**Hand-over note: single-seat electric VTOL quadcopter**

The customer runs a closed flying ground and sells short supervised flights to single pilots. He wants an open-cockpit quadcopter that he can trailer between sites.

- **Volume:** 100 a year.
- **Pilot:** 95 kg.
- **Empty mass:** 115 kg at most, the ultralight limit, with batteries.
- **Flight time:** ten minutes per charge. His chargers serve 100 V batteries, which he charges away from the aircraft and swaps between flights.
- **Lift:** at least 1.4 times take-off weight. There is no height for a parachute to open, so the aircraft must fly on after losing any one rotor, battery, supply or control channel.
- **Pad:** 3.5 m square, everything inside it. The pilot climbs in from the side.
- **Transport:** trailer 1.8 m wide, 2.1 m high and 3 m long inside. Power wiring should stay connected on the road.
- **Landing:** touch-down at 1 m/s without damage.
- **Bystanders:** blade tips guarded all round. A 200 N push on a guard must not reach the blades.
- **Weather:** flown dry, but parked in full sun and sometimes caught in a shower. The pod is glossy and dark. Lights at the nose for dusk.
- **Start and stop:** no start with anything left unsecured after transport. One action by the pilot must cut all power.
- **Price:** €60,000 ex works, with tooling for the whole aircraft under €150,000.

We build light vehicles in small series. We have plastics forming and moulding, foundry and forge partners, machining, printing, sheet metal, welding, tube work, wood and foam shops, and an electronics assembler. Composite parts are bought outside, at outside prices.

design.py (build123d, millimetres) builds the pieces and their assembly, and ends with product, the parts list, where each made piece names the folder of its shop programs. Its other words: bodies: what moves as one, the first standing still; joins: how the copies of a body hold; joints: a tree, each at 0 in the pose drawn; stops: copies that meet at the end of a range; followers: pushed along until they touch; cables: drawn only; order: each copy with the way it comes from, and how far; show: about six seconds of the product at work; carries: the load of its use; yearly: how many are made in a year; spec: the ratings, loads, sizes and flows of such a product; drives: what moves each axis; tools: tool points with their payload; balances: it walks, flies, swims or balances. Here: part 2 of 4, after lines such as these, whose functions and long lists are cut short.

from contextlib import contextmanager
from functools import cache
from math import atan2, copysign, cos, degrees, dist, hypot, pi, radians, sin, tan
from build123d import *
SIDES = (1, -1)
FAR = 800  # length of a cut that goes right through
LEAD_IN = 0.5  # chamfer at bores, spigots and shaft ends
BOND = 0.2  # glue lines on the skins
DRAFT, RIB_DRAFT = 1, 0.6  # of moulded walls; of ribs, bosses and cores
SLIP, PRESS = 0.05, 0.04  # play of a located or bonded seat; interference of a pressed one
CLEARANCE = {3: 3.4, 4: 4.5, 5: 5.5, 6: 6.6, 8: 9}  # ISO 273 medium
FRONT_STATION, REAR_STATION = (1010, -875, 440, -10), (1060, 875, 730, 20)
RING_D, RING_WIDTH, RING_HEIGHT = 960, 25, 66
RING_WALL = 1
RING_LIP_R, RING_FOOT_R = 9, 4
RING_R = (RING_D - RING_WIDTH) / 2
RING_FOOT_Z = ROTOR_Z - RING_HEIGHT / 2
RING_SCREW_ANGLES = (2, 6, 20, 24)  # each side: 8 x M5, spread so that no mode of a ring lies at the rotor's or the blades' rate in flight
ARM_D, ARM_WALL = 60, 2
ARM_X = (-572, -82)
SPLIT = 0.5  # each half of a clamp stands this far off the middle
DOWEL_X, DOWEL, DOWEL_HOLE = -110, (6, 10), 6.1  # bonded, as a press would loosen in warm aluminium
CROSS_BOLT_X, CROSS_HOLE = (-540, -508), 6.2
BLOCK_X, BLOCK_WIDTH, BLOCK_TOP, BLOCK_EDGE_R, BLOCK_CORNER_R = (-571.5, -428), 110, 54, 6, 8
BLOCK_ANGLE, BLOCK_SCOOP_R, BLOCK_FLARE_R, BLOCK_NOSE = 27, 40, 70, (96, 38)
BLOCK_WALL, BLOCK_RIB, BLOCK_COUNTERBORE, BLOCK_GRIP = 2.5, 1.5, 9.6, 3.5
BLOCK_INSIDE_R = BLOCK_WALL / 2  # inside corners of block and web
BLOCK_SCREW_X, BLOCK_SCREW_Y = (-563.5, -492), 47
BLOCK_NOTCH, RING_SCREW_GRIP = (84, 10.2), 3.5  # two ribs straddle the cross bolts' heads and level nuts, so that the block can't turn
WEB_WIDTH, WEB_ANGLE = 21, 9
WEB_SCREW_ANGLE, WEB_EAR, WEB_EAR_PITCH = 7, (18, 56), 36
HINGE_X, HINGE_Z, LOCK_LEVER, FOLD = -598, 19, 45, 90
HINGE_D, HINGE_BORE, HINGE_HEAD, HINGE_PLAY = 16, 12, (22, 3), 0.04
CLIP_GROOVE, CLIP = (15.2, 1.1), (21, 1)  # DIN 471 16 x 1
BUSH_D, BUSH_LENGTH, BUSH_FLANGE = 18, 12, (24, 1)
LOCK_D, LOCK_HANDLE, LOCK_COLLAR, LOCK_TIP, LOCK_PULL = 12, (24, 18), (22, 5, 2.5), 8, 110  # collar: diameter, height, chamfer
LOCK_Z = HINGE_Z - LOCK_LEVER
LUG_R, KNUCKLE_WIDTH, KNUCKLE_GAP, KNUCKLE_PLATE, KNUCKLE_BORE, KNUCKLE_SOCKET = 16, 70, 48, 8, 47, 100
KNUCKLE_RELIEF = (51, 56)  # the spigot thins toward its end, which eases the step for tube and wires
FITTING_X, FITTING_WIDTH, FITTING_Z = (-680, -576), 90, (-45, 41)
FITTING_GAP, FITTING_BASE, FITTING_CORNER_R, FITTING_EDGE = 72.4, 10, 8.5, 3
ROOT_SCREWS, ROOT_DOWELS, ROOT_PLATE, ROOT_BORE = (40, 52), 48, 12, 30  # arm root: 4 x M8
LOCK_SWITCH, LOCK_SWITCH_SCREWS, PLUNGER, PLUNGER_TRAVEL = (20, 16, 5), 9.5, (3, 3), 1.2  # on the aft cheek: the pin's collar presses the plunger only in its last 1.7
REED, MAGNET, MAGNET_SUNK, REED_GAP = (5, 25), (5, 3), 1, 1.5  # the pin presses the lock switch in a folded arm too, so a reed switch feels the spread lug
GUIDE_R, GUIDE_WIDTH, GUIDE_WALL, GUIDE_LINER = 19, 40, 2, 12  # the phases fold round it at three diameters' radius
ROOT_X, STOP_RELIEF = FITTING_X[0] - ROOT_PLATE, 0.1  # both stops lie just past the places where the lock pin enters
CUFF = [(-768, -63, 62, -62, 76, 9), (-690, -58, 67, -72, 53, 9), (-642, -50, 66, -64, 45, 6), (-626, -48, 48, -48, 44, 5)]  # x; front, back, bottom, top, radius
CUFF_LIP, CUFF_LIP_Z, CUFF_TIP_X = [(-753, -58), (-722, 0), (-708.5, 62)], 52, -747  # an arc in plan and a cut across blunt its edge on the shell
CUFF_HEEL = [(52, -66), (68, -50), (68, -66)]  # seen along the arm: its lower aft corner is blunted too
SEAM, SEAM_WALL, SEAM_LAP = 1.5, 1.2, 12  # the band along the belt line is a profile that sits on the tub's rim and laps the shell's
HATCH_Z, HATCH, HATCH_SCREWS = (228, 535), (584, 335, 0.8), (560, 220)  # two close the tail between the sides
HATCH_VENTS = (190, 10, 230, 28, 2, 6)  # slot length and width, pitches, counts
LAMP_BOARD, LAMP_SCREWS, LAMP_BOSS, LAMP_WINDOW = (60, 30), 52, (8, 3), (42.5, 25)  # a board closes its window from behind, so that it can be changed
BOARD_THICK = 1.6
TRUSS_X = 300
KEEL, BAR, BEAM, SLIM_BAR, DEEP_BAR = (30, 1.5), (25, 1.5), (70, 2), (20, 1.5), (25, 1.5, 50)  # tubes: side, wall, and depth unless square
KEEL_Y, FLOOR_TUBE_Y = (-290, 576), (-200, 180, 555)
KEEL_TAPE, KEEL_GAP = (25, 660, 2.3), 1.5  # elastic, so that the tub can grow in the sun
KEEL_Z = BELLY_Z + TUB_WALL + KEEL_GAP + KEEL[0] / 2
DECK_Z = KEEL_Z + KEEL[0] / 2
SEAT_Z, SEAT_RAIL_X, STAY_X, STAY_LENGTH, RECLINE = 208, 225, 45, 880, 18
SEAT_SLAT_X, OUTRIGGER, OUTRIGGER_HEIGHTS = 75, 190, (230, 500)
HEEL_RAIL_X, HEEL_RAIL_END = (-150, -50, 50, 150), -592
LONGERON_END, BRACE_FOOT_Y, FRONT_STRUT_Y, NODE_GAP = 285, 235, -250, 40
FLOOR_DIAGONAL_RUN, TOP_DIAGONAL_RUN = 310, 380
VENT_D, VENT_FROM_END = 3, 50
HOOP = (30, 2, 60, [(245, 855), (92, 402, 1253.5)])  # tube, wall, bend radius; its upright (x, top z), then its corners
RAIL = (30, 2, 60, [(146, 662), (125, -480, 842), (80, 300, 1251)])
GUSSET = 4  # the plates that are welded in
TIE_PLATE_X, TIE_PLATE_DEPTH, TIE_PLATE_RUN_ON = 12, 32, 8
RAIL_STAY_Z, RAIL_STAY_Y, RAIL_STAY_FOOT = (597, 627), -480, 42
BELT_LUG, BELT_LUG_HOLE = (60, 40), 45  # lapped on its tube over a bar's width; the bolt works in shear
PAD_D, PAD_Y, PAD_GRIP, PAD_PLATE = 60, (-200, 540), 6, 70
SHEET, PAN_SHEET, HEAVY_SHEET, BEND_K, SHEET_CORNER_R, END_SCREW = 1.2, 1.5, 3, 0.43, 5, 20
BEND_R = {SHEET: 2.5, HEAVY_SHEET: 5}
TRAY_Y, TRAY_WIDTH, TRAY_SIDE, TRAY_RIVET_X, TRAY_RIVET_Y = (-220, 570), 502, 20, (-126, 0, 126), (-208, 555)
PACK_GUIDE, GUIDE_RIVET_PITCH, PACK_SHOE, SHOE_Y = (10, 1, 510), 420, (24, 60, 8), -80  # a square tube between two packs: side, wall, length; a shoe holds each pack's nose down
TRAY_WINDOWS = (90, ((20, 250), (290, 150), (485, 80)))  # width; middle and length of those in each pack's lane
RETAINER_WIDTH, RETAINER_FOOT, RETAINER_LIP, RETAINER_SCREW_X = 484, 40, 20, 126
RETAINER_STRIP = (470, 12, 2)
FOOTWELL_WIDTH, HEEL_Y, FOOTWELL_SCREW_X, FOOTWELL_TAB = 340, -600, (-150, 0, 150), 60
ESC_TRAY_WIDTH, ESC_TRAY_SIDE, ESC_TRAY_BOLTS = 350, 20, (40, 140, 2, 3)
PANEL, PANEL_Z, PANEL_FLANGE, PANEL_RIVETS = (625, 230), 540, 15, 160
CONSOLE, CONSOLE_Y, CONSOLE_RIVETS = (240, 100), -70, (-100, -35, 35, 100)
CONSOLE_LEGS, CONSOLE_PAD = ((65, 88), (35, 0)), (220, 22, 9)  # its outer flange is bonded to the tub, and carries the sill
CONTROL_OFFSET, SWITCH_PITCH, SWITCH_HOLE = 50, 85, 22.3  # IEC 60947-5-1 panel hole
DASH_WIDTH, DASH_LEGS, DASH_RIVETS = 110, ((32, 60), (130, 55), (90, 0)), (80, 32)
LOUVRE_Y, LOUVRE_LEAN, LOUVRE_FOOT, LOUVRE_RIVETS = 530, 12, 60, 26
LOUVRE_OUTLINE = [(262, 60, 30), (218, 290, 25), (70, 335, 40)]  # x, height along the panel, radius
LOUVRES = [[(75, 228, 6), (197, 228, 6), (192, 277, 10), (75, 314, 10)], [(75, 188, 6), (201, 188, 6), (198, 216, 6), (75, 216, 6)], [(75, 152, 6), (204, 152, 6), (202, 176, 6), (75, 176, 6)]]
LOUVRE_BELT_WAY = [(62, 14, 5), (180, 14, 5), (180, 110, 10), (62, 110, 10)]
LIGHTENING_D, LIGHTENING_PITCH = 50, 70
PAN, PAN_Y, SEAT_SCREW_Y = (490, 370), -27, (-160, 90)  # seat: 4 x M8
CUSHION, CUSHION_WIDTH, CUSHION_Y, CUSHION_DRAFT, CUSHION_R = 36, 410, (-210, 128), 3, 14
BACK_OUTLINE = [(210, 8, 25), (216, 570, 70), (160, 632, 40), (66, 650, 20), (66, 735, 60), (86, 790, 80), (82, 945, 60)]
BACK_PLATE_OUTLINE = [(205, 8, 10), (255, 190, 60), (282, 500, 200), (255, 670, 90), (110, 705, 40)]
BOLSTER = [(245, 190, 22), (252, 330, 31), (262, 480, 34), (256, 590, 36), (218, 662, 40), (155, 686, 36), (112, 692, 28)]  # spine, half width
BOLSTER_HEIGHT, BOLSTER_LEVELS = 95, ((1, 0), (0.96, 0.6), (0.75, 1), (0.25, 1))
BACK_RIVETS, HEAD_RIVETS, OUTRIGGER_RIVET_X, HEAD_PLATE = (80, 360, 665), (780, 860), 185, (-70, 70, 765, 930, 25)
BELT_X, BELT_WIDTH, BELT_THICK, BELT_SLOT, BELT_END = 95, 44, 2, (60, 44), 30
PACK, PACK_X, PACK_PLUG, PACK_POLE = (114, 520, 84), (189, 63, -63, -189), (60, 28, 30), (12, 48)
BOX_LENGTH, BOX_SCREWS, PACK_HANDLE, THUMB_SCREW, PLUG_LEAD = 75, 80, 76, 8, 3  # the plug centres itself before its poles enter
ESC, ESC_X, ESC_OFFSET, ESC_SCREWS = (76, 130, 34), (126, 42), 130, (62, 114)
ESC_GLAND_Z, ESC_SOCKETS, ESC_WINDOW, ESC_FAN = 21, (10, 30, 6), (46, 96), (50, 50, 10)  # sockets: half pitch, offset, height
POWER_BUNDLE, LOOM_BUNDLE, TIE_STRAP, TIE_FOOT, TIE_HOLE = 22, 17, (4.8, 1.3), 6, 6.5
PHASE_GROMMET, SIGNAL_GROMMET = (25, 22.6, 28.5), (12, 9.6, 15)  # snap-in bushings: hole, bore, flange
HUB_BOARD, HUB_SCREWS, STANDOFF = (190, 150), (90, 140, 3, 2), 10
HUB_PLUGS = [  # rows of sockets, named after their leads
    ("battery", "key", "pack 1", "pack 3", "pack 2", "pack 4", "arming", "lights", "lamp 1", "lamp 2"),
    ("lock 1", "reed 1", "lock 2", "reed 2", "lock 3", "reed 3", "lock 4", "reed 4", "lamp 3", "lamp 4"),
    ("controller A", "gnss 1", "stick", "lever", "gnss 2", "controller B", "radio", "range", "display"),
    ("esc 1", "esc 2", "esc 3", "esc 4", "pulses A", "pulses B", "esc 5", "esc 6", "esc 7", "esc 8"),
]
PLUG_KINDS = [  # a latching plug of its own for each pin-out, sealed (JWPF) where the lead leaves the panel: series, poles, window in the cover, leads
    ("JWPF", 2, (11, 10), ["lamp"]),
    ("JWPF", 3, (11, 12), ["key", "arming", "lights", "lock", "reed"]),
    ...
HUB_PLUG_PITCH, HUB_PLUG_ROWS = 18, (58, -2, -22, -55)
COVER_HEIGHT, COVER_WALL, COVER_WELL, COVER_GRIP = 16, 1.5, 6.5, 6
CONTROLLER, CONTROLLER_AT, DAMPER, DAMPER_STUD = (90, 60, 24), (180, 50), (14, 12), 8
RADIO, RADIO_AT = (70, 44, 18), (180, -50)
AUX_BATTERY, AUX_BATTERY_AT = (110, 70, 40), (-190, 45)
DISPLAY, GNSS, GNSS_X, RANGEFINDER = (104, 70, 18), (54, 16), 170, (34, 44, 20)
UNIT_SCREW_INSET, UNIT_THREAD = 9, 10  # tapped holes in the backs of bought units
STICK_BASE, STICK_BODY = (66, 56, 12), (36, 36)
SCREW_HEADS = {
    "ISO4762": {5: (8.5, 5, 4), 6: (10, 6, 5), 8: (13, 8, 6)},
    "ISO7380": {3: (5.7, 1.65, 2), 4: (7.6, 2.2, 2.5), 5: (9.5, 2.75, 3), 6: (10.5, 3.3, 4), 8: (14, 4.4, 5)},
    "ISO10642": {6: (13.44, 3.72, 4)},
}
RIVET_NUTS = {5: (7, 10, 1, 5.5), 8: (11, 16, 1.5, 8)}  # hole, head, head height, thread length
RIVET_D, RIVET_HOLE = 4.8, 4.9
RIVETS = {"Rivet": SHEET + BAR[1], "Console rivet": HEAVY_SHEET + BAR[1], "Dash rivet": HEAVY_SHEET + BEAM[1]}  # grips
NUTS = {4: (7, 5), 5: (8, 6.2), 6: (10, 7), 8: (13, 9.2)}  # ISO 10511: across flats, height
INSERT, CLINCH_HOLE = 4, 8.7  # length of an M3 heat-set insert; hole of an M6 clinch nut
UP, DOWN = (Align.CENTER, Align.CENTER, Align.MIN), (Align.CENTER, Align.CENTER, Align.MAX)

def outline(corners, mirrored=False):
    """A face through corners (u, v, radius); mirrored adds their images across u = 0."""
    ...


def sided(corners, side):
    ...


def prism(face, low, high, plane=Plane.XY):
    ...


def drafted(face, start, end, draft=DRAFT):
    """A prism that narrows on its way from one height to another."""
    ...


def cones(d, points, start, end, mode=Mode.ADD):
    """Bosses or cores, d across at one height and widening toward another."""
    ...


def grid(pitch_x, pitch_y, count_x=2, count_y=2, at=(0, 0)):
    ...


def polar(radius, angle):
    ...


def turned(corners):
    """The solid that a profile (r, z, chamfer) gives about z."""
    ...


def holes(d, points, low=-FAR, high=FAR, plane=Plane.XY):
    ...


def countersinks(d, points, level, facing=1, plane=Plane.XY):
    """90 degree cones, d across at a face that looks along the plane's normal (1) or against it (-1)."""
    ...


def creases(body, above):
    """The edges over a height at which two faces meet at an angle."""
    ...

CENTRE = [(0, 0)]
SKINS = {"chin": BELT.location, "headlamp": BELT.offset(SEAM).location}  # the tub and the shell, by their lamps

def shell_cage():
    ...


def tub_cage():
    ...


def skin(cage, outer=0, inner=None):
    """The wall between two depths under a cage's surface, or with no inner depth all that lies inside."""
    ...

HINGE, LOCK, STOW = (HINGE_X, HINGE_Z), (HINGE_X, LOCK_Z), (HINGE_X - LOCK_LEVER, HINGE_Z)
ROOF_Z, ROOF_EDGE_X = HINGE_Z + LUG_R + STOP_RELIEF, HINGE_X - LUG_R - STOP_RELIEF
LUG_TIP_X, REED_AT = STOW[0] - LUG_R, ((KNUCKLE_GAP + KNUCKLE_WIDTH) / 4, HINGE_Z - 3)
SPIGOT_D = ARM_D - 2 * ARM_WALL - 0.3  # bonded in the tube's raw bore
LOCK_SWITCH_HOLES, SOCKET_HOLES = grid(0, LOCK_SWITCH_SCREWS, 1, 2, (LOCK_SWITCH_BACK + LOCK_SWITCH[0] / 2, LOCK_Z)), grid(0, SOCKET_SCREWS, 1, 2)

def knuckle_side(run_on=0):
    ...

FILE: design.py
def make_knuckle():
    """Its lugs rest under the fitting's roof when the arm is spread; its plate meets the roof's edge when it is folded."""
    end, r = ARM_X[0] + KNUCKLE_SOCKET, SPIGOT_D / 2
    with BuildPart() as knuckle:
        add(prism(knuckle_side(), -KNUCKLE_WIDTH / 2, KNUCKLE_WIDTH / 2, Plane.XZ))
        with Locations((ARM_X[0] - KNUCKLE_PLATE - FAR / 2, 0, 0)):
            Box(FAR, KNUCKLE_GAP, FAR, mode=Mode.SUBTRACT)
        add(Plane.YZ * turned([(0, ARM_X[0]), (r, ARM_X[0]), (r, end, 1), (0, end)]))
        holes(KNUCKLE_BORE, CENTRE, plane=Plane.YZ)
        holes(KNUCKLE_RELIEF[0], CENTRE, end - KNUCKLE_RELIEF[1], FAR, Plane.YZ)
        countersinks(KNUCKLE_RELIEF[0] + 2 * LEAD_IN, CENTRE, end, 1, Plane.YZ)
        holes(MAGNET[0] + 0.1, [REED_AT], -FAR, LUG_TIP_X + MAGNET_SUNK + MAGNET[1], Plane.YZ)
        holes(CROSS_HOLE, [(x, 0) for x in CROSS_BOLT_X], plane=Plane.XZ)
        for d, points in ((BUSH_D, [HINGE]), (LOCK_D, [LOCK, STOW])):
            holes(d, points, plane=Plane.XZ)
            for side in SIDES:
                countersinks(d + 2 * LEAD_IN, points, side * KNUCKLE_WIDTH / 2, side, Plane.XZ)
    return knuckle.part


def make_cable_guide():
    """A liner for the knuckle's bore, with a saddle that keeps the phases off the hinge pin."""
    face, outside = ARM_X[0] - KNUCKLE_PLATE, KNUCKLE_BORE / 2 - BOND
    with BuildPart() as guide:
        add(Plane.YZ * make_sleeve(2 * (outside - GUIDE_WALL), 2 * outside, face - 2 * GUIDE_WALL, face + GUIDE_LINER, LEAD_IN))
        with BuildSketch(Plane.XZ):
            with Locations(HINGE):
                Circle(GUIDE_R)
                Circle(HINGE_D / 2 + 2 * GUIDE_WALL, mode=Mode.SUBTRACT)
            add(oblong(-FAR, face, -FAR, HINGE_Z + GUIDE_WALL, 0), mode=Mode.INTERSECT)
        extrude(amount=GUIDE_WIDTH / 2, both=True)
    return guide.part


def fitting_side(run_on=0):
    (x0, x1), (z0, z1) = FITTING_X, FITTING_Z
    return outline([(x0 - run_on, z0), (x1, z0, LOCK_Z - z0), (x1, z1, z1 - HINGE_Z), (x0 - run_on, z1)])


def fitting_pocket():
    x, y = FITTING_X[0] + FITTING_BASE, FITTING_GAP / 2
    return outline([(FITTING_X[1] + 20, y), (x, y, FITTING_CORNER_R), (x, -y, FITTING_CORNER_R), (FITTING_X[1] + 20, -y)])


def make_root_fitting():
    with BuildPart() as fitting:
        add(prism(fitting_side(), -FITTING_WIDTH / 2, FITTING_WIDTH / 2, Plane.XZ))
        chamfer([e for cheek in fitting.faces().filter_by(Plane.XZ) for e in cheek.edges().sort_by(Axis.X)[1:]], FITTING_EDGE)
        add(prism(fitting_pocket(), -FAR, ROOF_Z), mode=Mode.SUBTRACT)
        with Locations((ROOF_EDGE_X + FAR / 2, 0, 0)):
            Box(FAR, FITTING_GAP, FAR, mode=Mode.SUBTRACT)
        for d, point in ((HINGE_D, HINGE), (LOCK_D, LOCK)):
            holes(d, [point], plane=Plane.XZ)
            for side in SIDES:
                countersinks(d + 2 * LEAD_IN, [point], side * FITTING_WIDTH / 2, side, Plane.XZ)
        holes(ROOT_BORE, CENTRE, plane=Plane.YZ)
        holes(CLEARANCE[8], grid(*ROOT_SCREWS), plane=Plane.YZ)
        holes(DOWEL_HOLE, grid(ROOT_DOWELS, 0, 2, 1), plane=Plane.YZ)
        holes(4, SOCKET_HOLES, FITTING_X[0], FITTING_X[0] + FITTING_BASE, Plane.YZ)
        holes(3, LOCK_SWITCH_HOLES, plane=Plane.XZ)
        holes(REED[0], [REED_AT], plane=Plane.YZ)
    return fitting.part


def root_face():
    return outline([(FITTING_WIDTH / 2, z, FITTING_EDGE) for z in FITTING_Z], True)


def make_root_plate():
    with BuildPart() as plate:
        extrude(root_face(), ROOT_PLATE)
        holes(ROOT_BORE, CENTRE)
        holes(8, grid(*ROOT_SCREWS))
        holes(DOWEL_HOLE, grid(ROOT_DOWELS, 0, 2, 1))
        holes(REED[0] + 1, [REED_AT])
    return plate.part


def hinge_pin_profile():
    r, groove, neck = (HINGE_D - HINGE_PLAY) / 2, -FITTING_WIDTH - 0.2, CLIP_GROOVE[0] / 2
    tip = groove - CLIP_GROOVE[1] - 3
    outside = [(r, tip, 1), (r, groove - CLIP_GROOVE[1]), (neck, groove - CLIP_GROOVE[1]), (neck, groove), (r, groove), (r, 0), (HINGE_HEAD[0] / 2, 0), (HINGE_HEAD[0] / 2, HINGE_HEAD[1], 1)]
    return outside + [(HINGE_BORE / 2, HINGE_HEAD[1]), (HINGE_BORE / 2, tip)]


def make_hinge_pin():
    return turned(hinge_pin_profile())


def ring_section(depth=0):
    half = RING_WIDTH / 2 - depth
    return outline([(half, depth - RING_HEIGHT / 2, RING_FOOT_R - depth), (half, RING_HEIGHT / 2 - depth, RING_LIP_R - depth)], True)


RING_SCREWS = [polar(RING_R, 180 + side * angle) for angle in RING_SCREW_ANGLES for side in SIDES]
RING_INSIDE_R = RING_D / 2 - RING_WIDTH
WEB_SCREWS = [polar(RING_INSIDE_R + WEB_WIDTH / 2, side * WEB_SCREW_ANGLE) for side in SIDES]
WEB_EAR_SCREWS = grid(0, WEB_EAR_PITCH, 1, 2, (RING_INSIDE_R - WEB_EAR[0] / 2, 0))


def make_guard_ring():
    """Rolled and butt-welded over the web; the seam is dressed flush and stands under no join."""
    with BuildPart() as ring:
        with BuildSketch(Plane.XZ):
            with Locations((RING_R, 0)):
                add(ring_section())
                add(ring_section(RING_WALL), mode=Mode.SUBTRACT)
        revolve(axis=Axis.Z)
        holes(RIVET_NUTS[5][0], RING_SCREWS + WEB_SCREWS, high=0)
    return ring.part


BLOCK_SCREWS, BLOCK_NUTS = ([(x, side * BLOCK_SCREW_Y) for x in BLOCK_SCREW_X] for side in SIDES)


def ring_block_body(depth=0):
    """The seat of the ring and the sleeve behind it, or the room at a depth under their faces."""
    back, half, roof = BLOCK_X[0], BLOCK_WIDTH / 2, RING_FOOT_Z - (RING_SCREW_GRIP if depth else 0)
    with BuildSketch(mode=Mode.PRIVATE) as plan:
        Circle(RING_D / 2)
        Circle(RING_D / 2 - RING_WIDTH, mode=Mode.SUBTRACT)
        add(outline([(0, 0), *(polar(FAR, 180 + side * BLOCK_ANGLE) for side in SIDES)]), mode=Mode.INTERSECT)
        upper = [(back + 2 * BLOCK_CORNER_R, half), (-RING_R, half), (2 - RING_R, BLOCK_NOSE[0]), (BLOCK_X[1], BLOCK_NOSE[1], 12)]
        add(outline(upper + [(x, -y, *r) for x, y, *r in upper[::-1]]))
        fillet([plan.vertices().sort_by_distance((-RING_D / 2, side * half, 0))[0] for side in SIDES], BLOCK_FLARE_R)
        fillet([plan.vertices().sort_by_distance((RING_WIDTH - RING_R, side * sum(BLOCK_NOSE) / 2, 0))[0] for side in SIDES], BLOCK_SCOOP_R)
        if depth:
            offset(amount=-depth)
    with BuildPart(mode=Mode.PRIVATE) as body:
        add(drafted(oblong(back + depth, BLOCK_CORNER_R - RING_R, depth - half, half - depth, BLOCK_CORNER_R - depth), SPLIT, BLOCK_TOP - depth))
        fillet(body.faces().sort_by(Axis.Z)[-1].edges(), BLOCK_EDGE_R - depth)
        add(turned([(0, roof - 1), (RING_D / 2 + depth, roof - 1), (RING_D / 2 + depth + 1, BLOCK_TOP), (0, BLOCK_TOP)]), mode=Mode.SUBTRACT)
        add(drafted(plan.face(), SPLIT, roof))
    return body.part


def ring_block_outside():
    with BuildPart(mode=Mode.PRIVATE) as outside:
        add(ring_block_body())
        fillet(outside.edges().sort_by_distance((-RING_D / 2, 0, RING_FOOT_Z))[0], BLOCK_INSIDE_R)
        cones(BLOCK_COUNTERBORE, BLOCK_SCREWS, SPLIT + BLOCK_GRIP, BLOCK_TOP, Mode.SUBTRACT)
        flats, height = NUTS[5]
        with BuildSketch(Plane.XY.offset(SPLIT + BLOCK_GRIP)):
            with Locations(*BLOCK_NUTS):
                RegularPolygon(flats / 2 + SLIP, 6, major_radius=False)
        extrude(amount=height, taper=-RIB_DRAFT, mode=Mode.SUBTRACT)
        cones(BLOCK_COUNTERBORE, BLOCK_NUTS, SPLIT + BLOCK_GRIP + height, BLOCK_TOP, Mode.SUBTRACT)
        holes(RIVET_NUTS[5][1] + 0.6, RING_SCREWS, RING_FOOT_Z - RIVET_NUTS[5][2])
    return outside.part


def scoop_ends(angle):
    for side in SIDES:
        holes(2 * BLOCK_SCOOP_R, CENTRE, RING_R - 2 * RING_WIDTH, RING_R + 2 * RING_WIDTH, Plane((0, 0, 0), z_dir=polar(1, side * angle)))


def make_ring_block():
    """One half of the block that clamps on the arm and carries one ring; cored from the split."""
    with BuildPart(mode=Mode.PRIVATE) as room:
        add(ring_block_body(BLOCK_WALL))
        boss = BLOCK_COUNTERBORE + 2 * BLOCK_WALL
        corners = [window((BLOCK_SCREW_X[0] - boss / 2, side * (BLOCK_SCREW_Y + boss / 2)), 2 * boss, 2 * boss, boss / 2) for side in SIDES]
        ribs = [window((BLOCK_SCREW_X[1], 0), BLOCK_RIB, 2 * BLOCK_SCREW_Y, 0.5), *(window((x, 0), BLOCK_RIB, 2 * BLOCK_WIDTH, 0.5) for x in CROSS_BOLT_X)]
        add([drafted(face, SPLIT, BLOCK_TOP, -RIB_DRAFT) for face in (*corners, *ribs)], mode=Mode.SUBTRACT)
        cones(boss, BLOCK_SCREWS[1:] + BLOCK_NUTS[1:], SPLIT, BLOCK_TOP, Mode.SUBTRACT)
        fillet(creases(room.part, 2 * SPLIT), BLOCK_INSIDE_R)
    with BuildPart() as block:
        add(ring_block_outside())
        add(room.part, mode=Mode.SUBTRACT)
        scoop_ends(180 - BLOCK_ANGLE)
        holes(ARM_D, CENTRE, plane=Plane.YZ)
        add([drafted(window((x, 0), 4 * BLOCK_RIB, BLOCK_NOTCH[0], 0), 0, BLOCK_NOTCH[1] / 2) for x in CROSS_BOLT_X], mode=Mode.SUBTRACT)
        holes(CLEARANCE[5], RING_SCREWS + BLOCK_SCREWS + BLOCK_NUTS)
    return block.part


def ring_web_body(depth=0):
    with BuildSketch(mode=Mode.PRIVATE) as plan:
        Circle(RING_INSIDE_R + WEB_WIDTH)
        Circle(RING_INSIDE_R, mode=Mode.SUBTRACT)
        add(outline([(0, 0), *(polar(FAR, 180 + side * WEB_ANGLE) for side in SIDES)]), mode=Mode.INTERSECT)
        if depth:
            offset(amount=-depth)
    return drafted(Rot(0, 0, 180) * plan.face(), 0, RING_FOOT_Z - (RING_SCREW_GRIP if depth else 0))


def ring_web_outside():
    reach, width = WEB_EAR
    with BuildPart(mode=Mode.PRIVATE) as outside:
        add(ring_web_body())
        add(drafted(oblong(RING_INSIDE_R - reach, RING_INSIDE_R + WEB_WIDTH / 2, -width / 2, width / 2), 0, BLOCK_GRIP))
        fillet(outside.edges().sort_by_distance((RING_INSIDE_R, 0, BLOCK_GRIP))[0], BLOCK_INSIDE_R)
        add(drafted(oblong(RING_INSIDE_R - reach + 2, RING_INSIDE_R + BLOCK_WALL, -BLOCK_RIB / 2, BLOCK_RIB / 2, 0.5), 0, 3 * BLOCK_GRIP, RIB_DRAFT))
        holes(RIVET_NUTS[5][1] + 0.6, WEB_SCREWS, RING_FOOT_Z - RIVET_NUTS[5][2])
    return outside.part


def make_ring_web():
    """One half of the web, cored from the split; the halves are bolted together by their ears."""
    with BuildPart(mode=Mode.PRIVATE) as room:
        add(ring_web_body(BLOCK_WALL))
        add([drafted(window((RING_R, y), 2 * RING_WIDTH, BLOCK_RIB, 0.5), 0, BLOCK_TOP, -RIB_DRAFT) for _, y in WEB_EAR_SCREWS], mode=Mode.SUBTRACT)
        fillet(creases(room.part, SPLIT), BLOCK_INSIDE_R)
    with BuildPart() as web:
        add(ring_web_outside())
        add(room.part, mode=Mode.SUBTRACT)
        scoop_ends(WEB_ANGLE)
        holes(CLEARANCE[5], WEB_SCREWS + WEB_EAR_SCREWS)
    return web.part


def arm_place(station, side):
    x, y, z, sweep = station
    return Location((side * x, y, z), (0, 0, sweep if side > 0 else 180 - sweep))


@cache
def make_left_cuff():
    """The fairing between the pod and a rear fitting."""
    into = arm_place(REAR_STATION, 1).inverse()
    with BuildPart() as cuff:
        loft([Plane.YZ.offset(x) * oblong(*section) for x, *section in CUFF], ruled=True)
        add(prism(Face(root_face().outer_wire().offset_2d(0.3)), ROOT_X, FAR, Plane.YZ), mode=Mode.SUBTRACT)
        add(prism(Face(root_face().outer_wire().offset_2d(5)), -FAR, ROOT_X, Plane.YZ), mode=Mode.SUBTRACT)
        add(prism(window((FITTING_WIDTH / 2, LOCK_Z), 3 * LOCK_SWITCH[2], LOCK_SWITCH[1] + 2, 2), -FAR, FAR, Plane.YZ), mode=Mode.SUBTRACT)  # for the lock switch and its lead
        with BuildSketch(Plane.XY.offset(CUFF_LIP_Z)):
            lip = Edge.make_three_point_arc(*CUFF_LIP)
            with Locations(lip.arc_center):
                Circle(lip.radius)
        extrude(amount=FAR, mode=Mode.SUBTRACT)
        split(bisect_by=Plane.YZ.offset(CUFF_TIP_X))
        add(prism(outline(CUFF_HEEL), -FAR, 0, Plane.YZ), mode=Mode.SUBTRACT)
        for cage, gap in ((shell_cage, BOND), (tub_cage, BOND + SEAM / 2)):
            add(into * SKINS["headlamp"] * skin(cage, -gap), mode=Mode.SUBTRACT)
    return cuff.part


def make_right_cuff():
    return mirror(make_left_cuff(), Plane.XZ)


# Frame
def beam_place(station):
    """The middle of a cross beam; its y points away from the cockpit."""
    root = (arm_place(station, 1) * Pos(ROOT_X, 0)).position
    return Location((0, root.Y, root.Z), (0, 0, 0 if root.Y > 0 else 180))


FRONT_BEAM, REAR_BEAM = beam_place(FRONT_STATION).position, beam_place(REAR_STATION).position
HALF_BAR, HALF_BEAM = BAR[0] / 2, BEAM[0] / 2
POST_Y, BEARER_Z, TRUSSES = FLOOR_TUBE_Y[:2], SEAT_Z - HALF_BAR, (TRUSS_X, -TRUSS_X)
LEVEL, PLUMB = 90, 0  # the faces that a tube's ends butt against
BACK = Plane((0, POST_Y[1] - HALF_BAR / cos(radians(RECLINE)), SEAT_Z), x_dir=(1, 0, 0), z_dir=(0, -cos(radians(RECLINE)), sin(radians(RECLINE))))
FOOT_BAR_Y = FRONT_STRUT_Y + (FRONT_BEAM.Y - FRONT_STRUT_Y) * (BEARER_Z - DECK_Z) / (FRONT_BEAM.Z - HALF_BEAM - DECK_Z)


def lengthwise(section, xs, start, end, faces=(None, None)):
    """A tube from (y, z) to (y, z), as its section, length, two mitres and places."""
    slope = degrees(atan2(end[1] - start[1], end[0] - start[0]))
    mitres = [0 if face is None else (slope - face + 90) % 180 - 90 for face in faces]
    middle = [(a + b) / 2 for a, b in zip(start, end)]
    return section, dist(start, end), mitres, [Plane((x, *middle), x_dir=(0, *polar(1, slope)), z_dir=(1, 0, 0)).location for x in xs]


def crosswise(section, ys, z):
    return section, 2 * TRUSS_X - section[0], (0, 0), [Pos(0, y, z) for y in ys]


def diagonal(run, width, planes):
    """A slim tube across a bay of the given width, which lies in each of the planes."""
    angle = degrees(atan2(run, width))
    return SLIM_BAR, hypot(run, width), (angle, angle), [plane * Rot(0, 0, angle) for plane in planes]


def cross_beam(station):
    sweep = abs(station[3])
    return BEAM, 2 * (arm_place(station, 1) * Pos(ROOT_X, 0)).position.X, (sweep, -sweep), [beam_place(station)]


LONGERON_UNDER, STAYS, OUTRIGGER_END = FRONT_BEAM.Z - HALF_BAR, (STAY_X, -STAY_X), STAY_X + HALF_BAR + OUTRIGGER
TUBES = {
    "Keel": lengthwise(KEEL, TRUSSES, (KEEL_Y[0], KEEL_Z), (KEEL_Y[1], KEEL_Z)),
    "Floor tube": crosswise(KEEL, FLOOR_TUBE_Y, KEEL_Z),
    "Floor diagonal": diagonal(FLOOR_DIAGONAL_RUN, 2 * TRUSS_X - KEEL[0], [Location((0, (a + b) / 2, KEEL_Z), (turn, 0, 0)) for a, b, turn in zip(FLOOR_TUBE_Y, FLOOR_TUBE_Y[1:], (180, 0))]),
    "Post": (BAR, LONGERON_UNDER - DECK_Z, (0, 0), [at for y in POST_Y for at in lengthwise(BAR, TRUSSES, (y, DECK_Z), (y, LONGERON_UNDER))[3]]),
    "Front diagonal": lengthwise(BAR, TRUSSES, (POST_Y[1] - NODE_GAP, DECK_Z), (POST_Y[0] + NODE_GAP, LONGERON_UNDER), (LEVEL, LEVEL)),
    "Rear diagonal": lengthwise(BAR, TRUSSES, (FLOOR_TUBE_Y[2] - NODE_GAP, DECK_Z), (POST_Y[1] + NODE_GAP, LONGERON_UNDER), (LEVEL, LEVEL)),
    "Front strut": lengthwise(BAR, TRUSSES, (FRONT_STRUT_Y, DECK_Z), (FRONT_BEAM.Y, FRONT_BEAM.Z - HALF_BEAM), (LEVEL, LEVEL)),
    "Rear strut": lengthwise(BAR, TRUSSES, (FLOOR_TUBE_Y[2], DECK_Z), (REAR_BEAM.Y, REAR_BEAM.Z - HALF_BEAM), (LEVEL, LEVEL)),
    "Longeron": lengthwise(BAR, TRUSSES, (FRONT_BEAM.Y + HALF_BEAM, FRONT_BEAM.Z), (LONGERON_END, FRONT_BEAM.Z)),
    "Upper brace": lengthwise(DEEP_BAR, TRUSSES, (BRACE_FOOT_Y, FRONT_BEAM.Z + HALF_BAR), (REAR_BEAM.Y - HALF_BEAM, REAR_BEAM.Z), (LEVEL, PLUMB)),
    "Front beam": cross_beam(FRONT_STATION),
    "Rear beam": cross_beam(REAR_STATION),
    "Seat bearer": crosswise(BAR, POST_Y, BEARER_Z),
    "Foot bar": crosswise(BAR, [FOOT_BAR_Y], BEARER_Z),
    "Seat rail": lengthwise(BAR, (SEAT_RAIL_X, -SEAT_RAIL_X), (POST_Y[0] + HALF_BAR, BEARER_Z), (POST_Y[1] - HALF_BAR, BEARER_Z)),
    "Seat slat": lengthwise(BAR, (SEAT_SLAT_X, -SEAT_SLAT_X), (POST_Y[0] + HALF_BAR, BEARER_Z), (POST_Y[1] - HALF_BAR, BEARER_Z)),
    "Tread rail": lengthwise(BAR, HEEL_RAIL_X, (FOOT_BAR_Y + HALF_BAR, BEARER_Z), (POST_Y[0] - HALF_BAR, BEARER_Z)),
    "Heel rail": lengthwise(BAR, HEEL_RAIL_X, (FOOT_BAR_Y - HALF_BAR, BEARER_Z), (HEEL_RAIL_END, BEARER_Z)),
    "Outrigger": (BAR, OUTRIGGER, (0, 0), [BACK.location * Pos(side * (OUTRIGGER_END - OUTRIGGER / 2), height, -HALF_BAR) * Rot(0, 0, 90 - 90 * side) for height in OUTRIGGER_HEIGHTS for side in SIDES]),
    "Back stay": lengthwise(BAR, STAYS, (POST_Y[1], SEAT_Z), [a + b for a, b in zip((POST_Y[1], SEAT_Z), polar(STAY_LENGTH, 90 - RECLINE))], (LEVEL, None)),
    "Back strut": lengthwise(BAR, STAYS, (POST_Y[1] + HALF_BAR / cos(radians(RECLINE)) + (REAR_BEAM.Z - SEAT_Z) * tan(radians(RECLINE)), REAR_BEAM.Z), (REAR_BEAM.Y - HALF_BEAM, REAR_BEAM.Z), (-RECLINE, PLUMB)),
}
TUBES["Top diagonal"] = diagonal(TOP_DIAGONAL_RUN, 2 * TRUSS_X - BAR[0], [Pos(-TRUSS_X, 0) * TUBES["Upper brace"][3][0] * Rot(0, 90, 0) * Rot(90, 0, 0)])
# What is set in a tube's wall, and the hole that it needs
WALL_HOLES = {**dict.fromkeys(RIVETS, RIVET_HOLE), "Rivet nut M8": RIVET_NUTS[8][0], "Flush nut": RIVET_NUTS[5][0], "Phase grommet": PHASE_GROMMET[0], "Signal grommet": SIGNAL_GROMMET[0], "Power tie": TIE_HOLE, "Loom tie": TIE_HOLE}


def tube_holes(name):
    """A frame tube's holes as (diameter, plane on its outer face): the weld vent, and one for each thing that is set in it."""
    (side, *_), length, _, places = TUBES[name]
    found = {"vent": (VENT_D, Plane((VENT_FROM_END - length / 2, 0, side / 2)))}
    for piece, d in WALL_HOLES.items():
        for at in (Plane(place.inverse() * copy) for place in places for copy in PLACES[piece]):
            proud = at.origin.dot(at.z_dir) - side / 2
            mouth = at.origin - at.z_dir * proud
            if abs(at.z_dir.X) < 0.01 and -0.01 < proud < HEAVY_SHEET + 0.01 and abs(mouth.X) < length / 2 and hypot(mouth.Y, mouth.Z) < 0.7 * side:
                found[tuple(round(v, 3) for v in mouth)] = (d, Plane(mouth, z_dir=at.z_dir))
    return list(found.values())


def tube_section(name):
    side, wall, *depth = TUBES[name][0]
    return side, wall, max([side, *depth])


def frame_tube(name):
    (side, wall, depth), (_, length, mitres, _) = tube_section(name), TUBES[name]
    with BuildPart() as tube:
        with BuildSketch(Plane.YZ):
            Rectangle(depth, side)
            Rectangle(depth - 2 * wall, side - 2 * wall, mode=Mode.SUBTRACT)
        extrude(amount=length / 2 + depth, both=True)
        for end, mitre in zip((-1, 1), mitres):
            split(bisect_by=Plane((end * length / 2, 0, 0), z_dir=polar(-end, -mitre)))
        for d, mouth in tube_holes(name):
            holes(d, CENTRE, -wall - 1, 1, mouth)
    return tube.part


def make_keel():
    return frame_tube("Keel")


def make_floor_tube():
    return frame_tube("Floor tube")


def make_floor_diagonal():
    return frame_tube("Floor diagonal")


def make_top_diagonal():
    return frame_tube("Top diagonal")


def make_post():
    return frame_tube("Post")


def make_front_diagonal():
    return frame_tube("Front diagonal")


def make_rear_diagonal():
    return frame_tube("Rear diagonal")


def make_front_strut():
    return frame_tube("Front strut")


def make_rear_strut():
    return frame_tube("Rear strut")


def make_longeron():
    return frame_tube("Longeron")


def make_upper_brace():
    return frame_tube("Upper brace")


def make_front_beam():
    return frame_tube("Front beam")


def make_rear_beam():
    return frame_tube("Rear beam")


def make_seat_bearer():
    return frame_tube("Seat bearer")


def make_foot_bar():
    return frame_tube("Foot bar")


def make_seat_rail():
    return frame_tube("Seat rail")


def make_seat_slat():
    return frame_tube("Seat slat")


def make_tread_rail():
    return frame_tube("Tread rail")


def make_heel_rail():
    return frame_tube("Heel rail")


def make_outrigger():
    return frame_tube("Outrigger")


def make_back_stay():
    return frame_tube("Back stay")


def make_back_strut():
    return frame_tube("Back strut")


def arch_corners(arch, beam):
    (x, top), *corners = arch[3]
    half = [(x, beam.Y, beam.Z + HALF_BEAM), (x, beam.Y, top), *corners]
    return [Vector(p) for p in half + sided(half[::-1], -1)]


def bent_tube(arch, beam):
    d, wall, radius, _ = arch
    corners = arch_corners(arch, beam)
    with BuildPart() as tube:
        with BuildLine() as path:
            here = corners[0]
            for before, corner, after in zip(corners, corners[1:], corners[2:]):
                into, out = (corner - before).normalized(), (after - corner).normalized()
                setback = radius * tan(radians(into.get_angle(out)) / 2)
                Line(here, corner - into * setback)
                here = corner + out * setback
                TangentArc(corner - into * setback, here, tangent=into)
            Line(here, corners[-1])
        with BuildSketch(Plane(corners[0])):
            Circle(d / 2)
            Circle(d / 2 - wall, mode=Mode.SUBTRACT)
        sweep(path=path.wire())
    return tube.part


def make_roll_hoop():
    return bent_tube(HOOP, REAR_BEAM)


def make_arched_rail():
    return bent_tube(RAIL, FRONT_BEAM)


# Sheet metal. A flat is a blank, its thickness, and bends (y, angle) along x; a leg is a length along the underside and the fold after it.
def allowance(thick, angle):
    return radians(abs(angle)) * (BEND_R[thick] + BEND_K * thick)


def develop(thick, legs):
    """The bends of a run of legs from y = 0, and the y on the blank at which each leg begins and the last one ends."""
    bends, starts = [], [0]
    for length, angle in legs:
        loss = 2 * (BEND_R[thick] + thick * (angle > 0)) * tan(radians(abs(angle)) / 2) - allowance(thick, angle)
        bends += [(starts[-1] + length - loss / 2, angle)] if angle else []
        starts.append(starts[-1] + length - loss)
    return bends, starts


def on_leg(legs, number):
    at = Location()
    for length, angle in legs[:number]:
        at *= Pos(0, length) * Rot(angle, 0, 0)
    return at


def both_ways(bends):
    return [(side * y, angle) for y, angle in bends for side in SIDES]


def folded(blank, thick, bends=()):
    with BuildPart() as sheet:
        extrude(blank, thick, dir=(0, 0, 1))
        for y, angle in sorted(bends, key=lambda bend: -abs(bend[0])):
            way = copysign(1, y)
            near, far = (y + side * way * allowance(thick, angle) / 2 for side in (-1, 1))
            axis = Axis((0, near, thick + BEND_R[thick] if angle > 0 else -BEND_R[thick]), (way * copysign(1, angle), 0, 0))
            flap = sheet.part.solid().split(Plane((0, far, 0), z_dir=(0, way, 0))).translate((0, near - far, 0)).rotate(axis, abs(angle))
            split(bisect_by=Plane((0, near, 0), z_dir=(0, -way, 0)))
            add([Solid.revolve(sheet.faces().sort_by(Axis((0, 0, 0), (0, way, 0)))[-1], abs(angle), axis), flap])
    return sheet.part


def blank(edge, rounds=(), openings=()):
    """A face with round holes (diameter, points) and other openings."""
    with BuildSketch(mode=Mode.PRIVATE) as flat:
        add(edge)
        for d, points in rounds:
            with Locations(*points):
                Circle(d / 2, mode=Mode.SUBTRACT)
        for opening in openings:
            add(opening, mode=Mode.SUBTRACT)
    return flat.face()


def oblong(x0, x1, y0, y1, radius=SHEET_CORNER_R):
    return outline([(x0, y0, radius), (x1, y0, radius), (x1, y1, radius), (x0, y1, radius)])


def window(at, width, length, radius=SHEET_CORNER_R):
    return oblong(at[0] - width / 2, at[0] + width / 2, at[1] - length / 2, at[1] + length / 2, radius)


def unit_screws(size, at=(0, 0)):
    return grid(size[0] - 2 * UNIT_SCREW_INSET, size[1] - 2 * UNIT_SCREW_INSET, at=at)


def tie_plate_flat():
    """It stands on edge under the crowns of rail and hoop. Its x runs aft from the rail."""
    (_, y0, z0), (_, y1, z1) = RAIL[3][-1], HOOP[3][-1]
    ends = (-TIE_PLATE_RUN_ON, y1 - y0 + TIE_PLATE_RUN_ON)
    edge = outline([*((x, 0) for x in ends), *((x, -TIE_PLATE_DEPTH, TIE_PLATE_DEPTH / 2) for x in ends[::-1])])
    return blank(edge, [(RAIL[0], CENTRE), (HOOP[0], [(y1 - y0, z1 - z0)])]), GUSSET


def make_tie_plate():
    return folded(*tie_plate_flat())


RAIL_STAY_RUN, LONGERON_TOP = (TRUSS_X - RAIL[3][0][0], RAIL_STAY_Y - FRONT_BEAM.Y), FRONT_BEAM.Z + HALF_BAR


def rail_stay_flat():
    """It ties the rail's upright back to the longeron. Its x runs from the upright's axis."""
    reach = hypot(*RAIL_STAY_RUN)
    return outline([*((RAIL[0] / 2, z - LONGERON_TOP) for z in RAIL_STAY_Z), *((reach + side * RAIL_STAY_FOOT / 2, 0) for side in SIDES)]), GUSSET


def make_rail_stay():
    return folded(*rail_stay_flat())

def belt_lug_flat():
    (length, width), tip = BELT_LUG, BELT_LUG[0] - BELT_LUG_HOLE
    return blank(outline([(0, width / 2), (0, -width / 2), (length, -width / 2, tip), (length, width / 2, tip)]), [(CLEARANCE[8], [(BELT_LUG_HOLE, 0)])]), GUSSET


def make_belt_lug():
    return folded(*belt_lug_flat())


def pad_plate_flat():
    """It leads a pad's load past the rivet nut into the keel's sides."""
    return blank(window((0, 0), KEEL[0], PAD_PLATE), [(RIVET_NUTS[8][1] + 1, CENTRE)]), KEEL_GAP


def make_pad_plate():
    return folded(*pad_plate_flat())


TRAY_TOP, BOX_Y = DECK_Z + SHEET, FLOOR_TUBE_Y[0] + BOX_LENGTH / 2
PACK_Y = BOX_Y + (BOX_LENGTH + PACK[1]) / 2
TRAY_RIVETS = [(y, x) for y in TRAY_RIVET_Y for x in TRAY_RIVET_X]
GUIDE_X = [(a + b) / 2 for a, b in zip(PACK_X, PACK_X[1:])]
GUIDE_RIVETS = [p for x in GUIDE_X for p in grid(GUIDE_RIVET_PITCH, 0, 2, 1, (PACK_Y, x))]
TRAY_SCREWS = [p for x in PACK_X for p in grid(0, BOX_SCREWS, 1, 2, (BOX_Y, x))]
RETAINER_Y = PACK_Y + (PACK[1] + RETAINER_FOOT) / 2
RETAINER_SCREWS = grid(2 * RETAINER_SCREW_X, 0, 2, 1)


def battery_tray_flat():
    """Its x runs aft."""
    bends, starts = develop(SHEET, ((TRAY_WIDTH / 2, 90), (TRAY_SIDE, 0)))
    rounds = [(RIVET_HOLE, TRAY_RIVETS + GUIDE_RIVETS), (CLEARANCE[5], TRAY_SCREWS), (CLINCH_HOLE, [(RETAINER_Y, x) for x, _ in RETAINER_SCREWS])]
    windows = [window((y, x), length, TRAY_WINDOWS[0], 15) for x in PACK_X for y, length in TRAY_WINDOWS[1]]
    return blank(oblong(*TRAY_Y, -starts[-1], starts[-1]), rounds, windows), SHEET, both_ways(bends)


def make_battery_tray():
    return folded(*battery_tray_flat())


def make_pack_guide():
    side, wall, length = PACK_GUIDE
    with BuildPart() as guide:
        Box(length, side, side)
        Box(length, side - 2 * wall, side - 2 * wall, mode=Mode.SUBTRACT)
        holes(RIVET_HOLE, grid(GUIDE_RIVET_PITCH, 0, 2, 1), high=0)
    return guide.part


def make_pack_shoe():
    width, length, height = PACK_SHOE
    with BuildPart() as shoe:
        add(prism(outline([(length / 2, 0), (length / 2, 2), (length / 6, height)], True), -width / 2, width / 2, Plane.YZ))
    return shoe.part


def pack_retainer_flat():
    bends, starts = develop(SHEET, ((RETAINER_FOOT / 2, 90), (PACK[2] + RETAINER_STRIP[2], -90), (RETAINER_LIP, 0)))
    handles = [window((x, starts[1] + PACK[2] / 2), PACK_HANDLE + 2, 40, 10) for x in PACK_X]  # they hold the packs sideways
    return blank(oblong(-RETAINER_WIDTH / 2, RETAINER_WIDTH / 2, -RETAINER_FOOT / 2, starts[-1]), [(CLEARANCE[6], RETAINER_SCREWS)], handles), SHEET, bends


def make_pack_retainer():
    return folded(*pack_retainer_flat())


FOOTREST = (HEEL_Y - FRONT_BEAM.Y - HALF_BEAM, FRONT_BEAM.Z - HALF_BEAM - SEAT_Z)
FOOTREST_SLOPE = degrees(atan2(FOOTREST[1], FOOTREST[0]))
FOOTWELL_LEGS = ((FOOT_BAR_Y - HEEL_Y, FOOTREST_SLOPE), (hypot(*FOOTREST), 90 - FOOTREST_SLOPE), (FOOTWELL_TAB, 0))
TREAD = POST_Y[0] - HALF_BAR - 1 - FOOT_BAR_Y  # the floor runs on to the seat, over the power cables
FLOOR_SCREWS = [(x, y) for x in HEEL_RAIL_X for y in (END_SCREW - TREAD, FOOT_BAR_Y - HEEL_RAIL_END - END_SCREW)]


def footwell_flat():
    """It unscrews, and the front controller tray then comes out through the cockpit."""
    bends, starts = develop(SHEET, FOOTWELL_LEGS)
    screws = FLOOR_SCREWS + [(x, starts[2] + HALF_BEAM) for x in FOOTWELL_SCREW_X]
    return blank(oblong(-FOOTWELL_WIDTH / 2, FOOTWELL_WIDTH / 2, -TREAD, starts[-1]), [(CLEARANCE[5], screws)]), SHEET, bends


def make_footwell():
    return folded(*footwell_flat())


ESC_LANES = [side * x for side in SIDES for x in ESC_X]
ESC_TRAY_SCREWS = [p for x in ESC_LANES for p in grid(*ESC_SCREWS[::-1], at=(ESC_OFFSET, x))]


def controller_tray_flat():
    """Its x runs away from the beam."""
    bends, starts = develop(SHEET, ((ESC_TRAY_WIDTH / 2, 90), (ESC_TRAY_SIDE, 0)))
    edge = oblong(-HALF_BEAM, ESC_OFFSET + ESC[1] / 2 + 3, -starts[-1], starts[-1])
    windows = [window((ESC_OFFSET, x), *ESC_WINDOW[::-1]) for x in ESC_LANES]
    return blank(edge, [(CLEARANCE[5], grid(*ESC_TRAY_BOLTS)), (CLEARANCE[4], ESC_TRAY_SCREWS)], windows), SHEET, both_ways(bends)


def make_controller_tray():
    return folded(*controller_tray_flat())


PANEL_UNIT_SCREWS = unit_screws(RADIO, RADIO_AT) + unit_screws(AUX_BATTERY, AUX_BATTERY_AT)
DAMPERS = unit_screws(CONTROLLER, CONTROLLER_AT)


def avionics_panel_flat():
    bends, starts = develop(SHEET, ((PANEL[1] / 2, 90), (PANEL_FLANGE, 0)))
    rounds = [(RIVET_HOLE, grid(2 * TRUSS_X, PANEL_RIVETS)), (CLEARANCE[3], grid(*HUB_SCREWS)), (CLEARANCE[4], PANEL_UNIT_SCREWS + DAMPERS)]
    windows = [window((AUX_BATTERY_AT[0], -50), 130, 80, 20)]
    return blank(window((0, 0), PANEL[0], 2 * starts[-1]), rounds, windows), SHEET, both_ways(bends)


def make_avionics_panel():
    return folded(*avionics_panel_flat())


def louvre_panel_flat():
    bends, (_, root, _) = develop(SHEET, ((LOUVRE_FOOT / 2, 90 - LOUVRE_LEAN), (LOUVRE_OUTLINE[-1][1], 0)))
    edge = outline([(LOUVRE_OUTLINE[0][0], -LOUVRE_FOOT / 2 - root, 20), *LOUVRE_OUTLINE], True)
    openings = [Pos(0, root) * outline(sided(corners, side)) for corners in (*LOUVRES, LOUVRE_BELT_WAY) for side in SIDES]
    return blank(Pos(0, root) * edge, [(RIVET_HOLE, grid(2 * STAY_X, LOUVRE_RIVETS))], openings), SHEET, bends


def make_louvre_panel():
    return folded(*louvre_panel_flat())


CONSOLE_SWITCHES = grid(2 * SWITCH_PITCH, 0, 2, 1, (0, CONTROL_OFFSET))


def console_flat():
    rounds = [(RIVET_HOLE, [(x, 0) for x in CONSOLE_RIVETS]), (SWITCH_HOLE, CONSOLE_SWITCHES),
              (STICK_BODY[0] + 1, [(0, CONTROL_OFFSET)]), (CLEARANCE[4], unit_screws(STICK_BASE, (0, CONTROL_OFFSET)))]
    bends, starts = develop(HEAVY_SHEET, CONSOLE_LEGS)
    return blank(oblong(-CONSOLE[0] / 2, CONSOLE[0] / 2, -starts[-1], CONSOLE[1] - HALF_BAR, 10), rounds), HEAVY_SHEET, [(-y, angle) for y, angle in bends]


def make_console():
    return folded(*console_flat())


DISPLAY_UP = DASH_LEGS[2][0] - DISPLAY[1] / 2


def display_bracket_flat():
    bends, starts = develop(HEAVY_SHEET, DASH_LEGS)
    rounds = [(RIVET_HOLE, grid(*DASH_RIVETS)), (CLEARANCE[4], unit_screws(DISPLAY, (0, starts[2] + DISPLAY_UP)))]
    return blank(oblong(-DASH_WIDTH / 2, DASH_WIDTH / 2, -DASH_LEGS[0][0], starts[-1]), rounds), HEAVY_SHEET, bends


def make_display_bracket():
    return folded(*display_bracket_flat())


def hatch_flat():
    length, width, *pattern = HATCH_VENTS
    return blank(window((0, 0), *HATCH[:2], 20), [(CLEARANCE[5] + 1, grid(*HATCH_SCREWS))], [window(p, length, width, 4) for p in grid(*pattern)]), HATCH[2]


def make_hatch():
    return folded(*hatch_flat())


# Seat
SEAT_SCREWS = [(side * SEAT_RAIL_X, y) for y in SEAT_SCREW_Y for side in SIDES]
OUTRIGGER_RIVETS = [(side * OUTRIGGER_RIVET_X, height) for height in OUTRIGGER_HEIGHTS for side in SIDES]
BELT_Z_TOP = REAR_BEAM.Z + HALF_BEAM + GUSSET  # the shoulder straps run level to the rear beam
LAP_LUG_Z = SEAT_Z + PAN_SHEET + CUSHION + BELT_THICK - BELT_END / 2
LAP_LUGS = [Plane((side * (TRUSS_X - HALF_BAR), POST_Y[1] + HALF_BAR, LAP_LUG_Z), x_dir=(0, -1, 0), z_dir=(-side, 0, 0)).location for side in SIDES]
SHOULDER_LUGS = [Location((side * BELT_X, REAR_BEAM.Y + HALF_BEAM - BAR[0], REAR_BEAM.Z + HALF_BEAM), (0, 0, 90)) for side in SIDES]


def seat_pan_flat():
    return blank(window((0, PAN_Y), *PAN, 20), [(RIVET_NUTS[8][1] + 1, SEAT_SCREWS)]), PAN_SHEET


def make_seat_pan():
    return folded(*seat_pan_flat())


def belt_slots():
    height = (BELT_Z_TOP - SEAT_Z - CUSHION / 2 * sin(radians(RECLINE))) / cos(radians(RECLINE))
    return [window((side * BELT_X, height), *BELT_SLOT, 7) for side in SIDES]


def stay_rivets(heights):
    return [(x, height) for x in STAYS for height in heights]


def head_plate_flat():
    return blank(oblong(*HEAD_PLATE), [(RIVET_HOLE, stay_rivets(HEAD_RIVETS))]), SHEET


def make_head_plate():
    return folded(*head_plate_flat())


def seat_back_flat():
    lightening = grid(0, LIGHTENING_PITCH, 1, 8, (0, 330))
    return blank(outline(BACK_PLATE_OUTLINE, True), [(RIVET_HOLE, stay_rivets(BACK_RIVETS) + OUTRIGGER_RIVETS), (LIGHTENING_D, lightening)], belt_slots()), SHEET


def make_seat_back():
    return folded(*seat_back_flat())


def cushion(edge):
    with BuildPart(mode=Mode.PRIVATE) as foam:
        extrude(edge, CUSHION, taper=CUSHION_DRAFT)
        fillet(foam.faces().sort_by(Axis.Z)[-1].edges(), CUSHION_R)
    return foam.part


def make_seat_cushion():
    return cushion(oblong(-CUSHION_WIDTH / 2, CUSHION_WIDTH / 2, *CUSHION_Y, 25))


def make_back_cushion():
    with BuildPart() as back:
        add(cushion(outline(BACK_OUTLINE, True)))
        extrude(belt_slots(), CUSHION, taper=-CUSHION_DRAFT, mode=Mode.SUBTRACT)
        with Locations(*stay_rivets(BACK_RIVETS + HEAD_RIVETS), *OUTRIGGER_RIVETS):
            Cone(9, 7, 3, align=UP, mode=Mode.SUBTRACT)  # room for the rivet heads
    return back.part


def bolster_cage():
    spine, widths = [Vector(x, height) for x, height, _ in BOLSTER], [half for *_, half in BOLSTER]
    ways = [(spine[min(k + 1, len(spine) - 1)] - spine[max(k - 1, 0)]).normalized() * half for k, half in enumerate(widths)]
    across = [Vector(way.Y, -way.X) for way in ways]
    outward = [(spine[0], across[0] - ways[0]), *zip(spine, across), (spine[-1], across[-1] + ways[-1])]
    inward = [(spine[0], -across[0] - ways[0]), *((p, -a) for p, a in zip(spine, across)), (spine[-1], ways[-1] - across[-1])]
    return [[p + out * share + Vector(0, 0, level * BOLSTER_HEIGHT) for p, out in outward + inward[::-1]] for share, level in BOLSTER_LEVELS]


def make_left_bolster():
    with BuildPart() as bolster:
        add(skin(bolster_cage))
    return bolster.part


def make_right_bolster():
    return mirror(make_left_bolster(), Plane.YZ)


def strap(points, plane):
    """Webbing that lies to the left of a line of points."""
    with BuildPart(mode=Mode.PRIVATE) as webbing:
        with BuildSketch(plane):
            with BuildLine():
                Polyline(*points)
                offset(amount=BELT_THICK, side=Side.LEFT)
            make_face()
        extrude(amount=BELT_WIDTH / 2, both=True)
    return webbing.part


LAP_BOLTS, SHOULDER_BOLTS = ([lug * Pos(BELT_LUG_HOLE, 0) for lug in lugs] for lugs in (LAP_LUGS, SHOULDER_LUGS))


def make_harness():
    """Buckle and steel end plates are drawn in one with the webbing."""
    lap_y, reach, (_, bolt_y, bolt_z) = SEAT_SCREW_Y[1], TRUSS_X - HALF_BAR - GUSSET, LAP_BOLTS[0].position
    top, front = SEAT_Z + PAN_SHEET + CUSHION, BACK.origin.Y - (SHEET + CUSHION) / cos(radians(RECLINE))
    shoulder = [(lap_y, top), *((front + (z - SEAT_Z) * tan(radians(RECLINE)), z) for z in (top, BELT_Z_TOP)), (SHOULDER_BOLTS[0].position.Y + BELT_END / 2, BELT_Z_TOP)]
    end_plate = oblong(lap_y - BELT_WIDTH / 2, bolt_y + BELT_END / 2, bolt_z - BELT_END / 2, bolt_z + BELT_END / 2, 0)
    with BuildPart() as harness:
        add(prism(window((0, lap_y), 2 * reach, BELT_WIDTH, 0), top, top + BELT_THICK))
        add([prism(end_plate, side * reach, side * (reach - BELT_THICK), Plane.YZ) for side in SIDES])
        add([strap(shoulder, Plane.YZ.offset(side * BELT_X)) for side in SIDES])
        with Locations((0, lap_y - 8, top)):
            add(turned([(0, 0), (34, 0), (34, 20, 5), (0, 20)]))  # rotary buckle
        with Locations(*LAP_BOLTS, *SHOULDER_BOLTS):
            Cylinder(CLEARANCE[8] / 2, 2 * GUSSET, align=UP, mode=Mode.SUBTRACT)
    return harness.part


# Boards
def board(size, screws):
    with BuildPart() as bare:
        extrude(blank(window((0, 0), *size, 3), [(3.2, screws)]), BOARD_THICK)
    return bare.part


def make_hub_board():
    return board(HUB_BOARD, grid(*HUB_SCREWS))


def make_lamp_board():
    return board(LAMP_BOARD, grid(LAMP_SCREWS, 0, 2, 1))


HUB_PLUG_AT = {name: p for row, y in zip(HUB_PLUGS, HUB_PLUG_ROWS) for name, p in zip(row, grid(HUB_PLUG_PITCH, 0, len(row), 1, (0, y)))}
HUB_PLUG_KIND = {name: kind for name in HUB_PLUG_AT for *kind, leads in PLUG_KINDS if name.split()[0] in leads}


def make_hub_cover():
    """It stands on the board by six wells, and its skirt ends just off the panel, so that water runs out."""
    inside, skirt, screws = [size + 2 for size in HUB_BOARD], 1 - STANDOFF, grid(*HUB_SCREWS)
    with BuildPart() as cover:
        add(prism(window((0, 0), *(size + 2 * COVER_WALL for size in inside), 4 + COVER_WALL), skirt, COVER_HEIGHT))
        add(prism(window((0, 0), *inside, 4), skirt, COVER_HEIGHT - COVER_WALL), mode=Mode.SUBTRACT)
        with Locations(*((*p, BOARD_THICK) for p in screws)):
            Cylinder(COVER_WELL / 2 + 1.2, COVER_HEIGHT - BOARD_THICK, align=UP)
        holes(COVER_WELL, screws, BOARD_THICK + COVER_GRIP)
        holes(CLEARANCE[3], screws)
        add([prism(window(HUB_PLUG_AT[name], *size, 1), COVER_HEIGHT - COVER_WALL, FAR) for name, (*_, size) in HUB_PLUG_KIND.items()], mode=Mode.SUBTRACT)
    return cover.part


# Bought units and standard parts
def make_screw(standard, d, length):
    head, height, key = SCREW_HEADS[standard][d]
    shapes = {"ISO4762": [(d / 2, 0), (head / 2, 0), (head / 2, height, 0.1 * d), (0, height)], "ISO7380": [(d / 2, 0), (head / 2, 0), (head / 2, height), (0, height)],
              "ISO10642": [(d / 2, -height), (head / 2, 0), (0, 0)]}
    with BuildPart() as screw:
        add(turned([(0, -length), (d / 2, -length, 0.1 * d), *shapes[standard]]))
        if standard == "ISO7380":
            fillet(screw.edges().group_by(Axis.Z)[-1], 0.8 * height)
        with BuildSketch(Plane.XY.offset(shapes[standard][-1][1])):
            RegularPolygon(key / 2, 6, major_radius=False)
        extrude(amount=-0.55 * height, mode=Mode.SUBTRACT)
    return screw.part


def make_sleeve(bore, d, low, high, edge=0):
    corner = (edge,) if edge else ()
    return turned([(bore / 2, low), (d / 2, low, *corner), (d / 2, high, *corner), (bore / 2, high)])


def make_hexagon(d, flats, height):
    with BuildPart() as nut:
        with BuildSketch():
            RegularPolygon(flats / 2, 6, major_radius=False)
            Circle(d / 2, mode=Mode.SUBTRACT)
        extrude(amount=height)
    return nut.part


def make_standoff():
    with BuildPart() as standoff:
        add(make_hexagon(3, 5.5, STANDOFF), rotation=(0, 0, 30))
        add(make_sleeve(0, 6.5, 0, STANDOFF, 0.44), mode=Mode.INTERSECT)
    return standoff.part


def make_rivet(grip):
    """A dome-head blind rivet, as set."""
    r, head, bore = RIVET_D / 2, 5.05, 1.5
    return turned([(bore, -grip - RIVET_D), (2.6, -grip - RIVET_D), (3.5, -grip - 2), (3.1, -grip), (r, -grip), (r, 0), (head, 0), (head, 0.7), (3.2, 1.65), (bore, 2)])


def make_rivet_nut(d, length):
    """Setting folds it against the wall: that is its crimp, drawn without the fold."""
    hole, head, height, thread = RIVET_NUTS[d]
    body, neck = hole / 2 - 0.05, 0.56 * d
    return turned([(d / 2, -length), (body, -length, 0.4), (body, 0), (head / 2, 0), (head / 2, height), (neck, height), (neck, thread - length), (d / 2, thread - length)])


def make_flush_nut():
    """Its thin head sinks into the hole's burr-free edge as it is set, and is left out."""
    with BuildPart() as nut:
        add(make_rivet_nut(5, 12))
        split(bisect_by=Plane.XY, keep=Keep.BOTTOM)
    return nut.part


def make_clinch_nut():
    return turned([(3, -0.9), (CLINCH_HOLE / 2, -0.9), (CLINCH_HOLE / 2, 0), (5.5, 0), (5.5, 4), (3, 4)])


def make_grommet(hole, bore, flange):
    wall, (hole, bore, flange) = BEAM[1], (hole / 2, bore / 2, flange / 2)
    with BuildPart() as grommet:
        add(turned([(bore, -wall - 4), (hole - 0.3, -wall - 4), (hole + 0.4, -wall), (hole, -wall), (hole, 0), (flange, 0), (flange, 1.5, 0.5), (bore, 1.5, 0.5)]))
        with Locations((hole, 0)):
            Box(hole, 3, 20, mode=Mode.SUBTRACT)
    return grommet.part
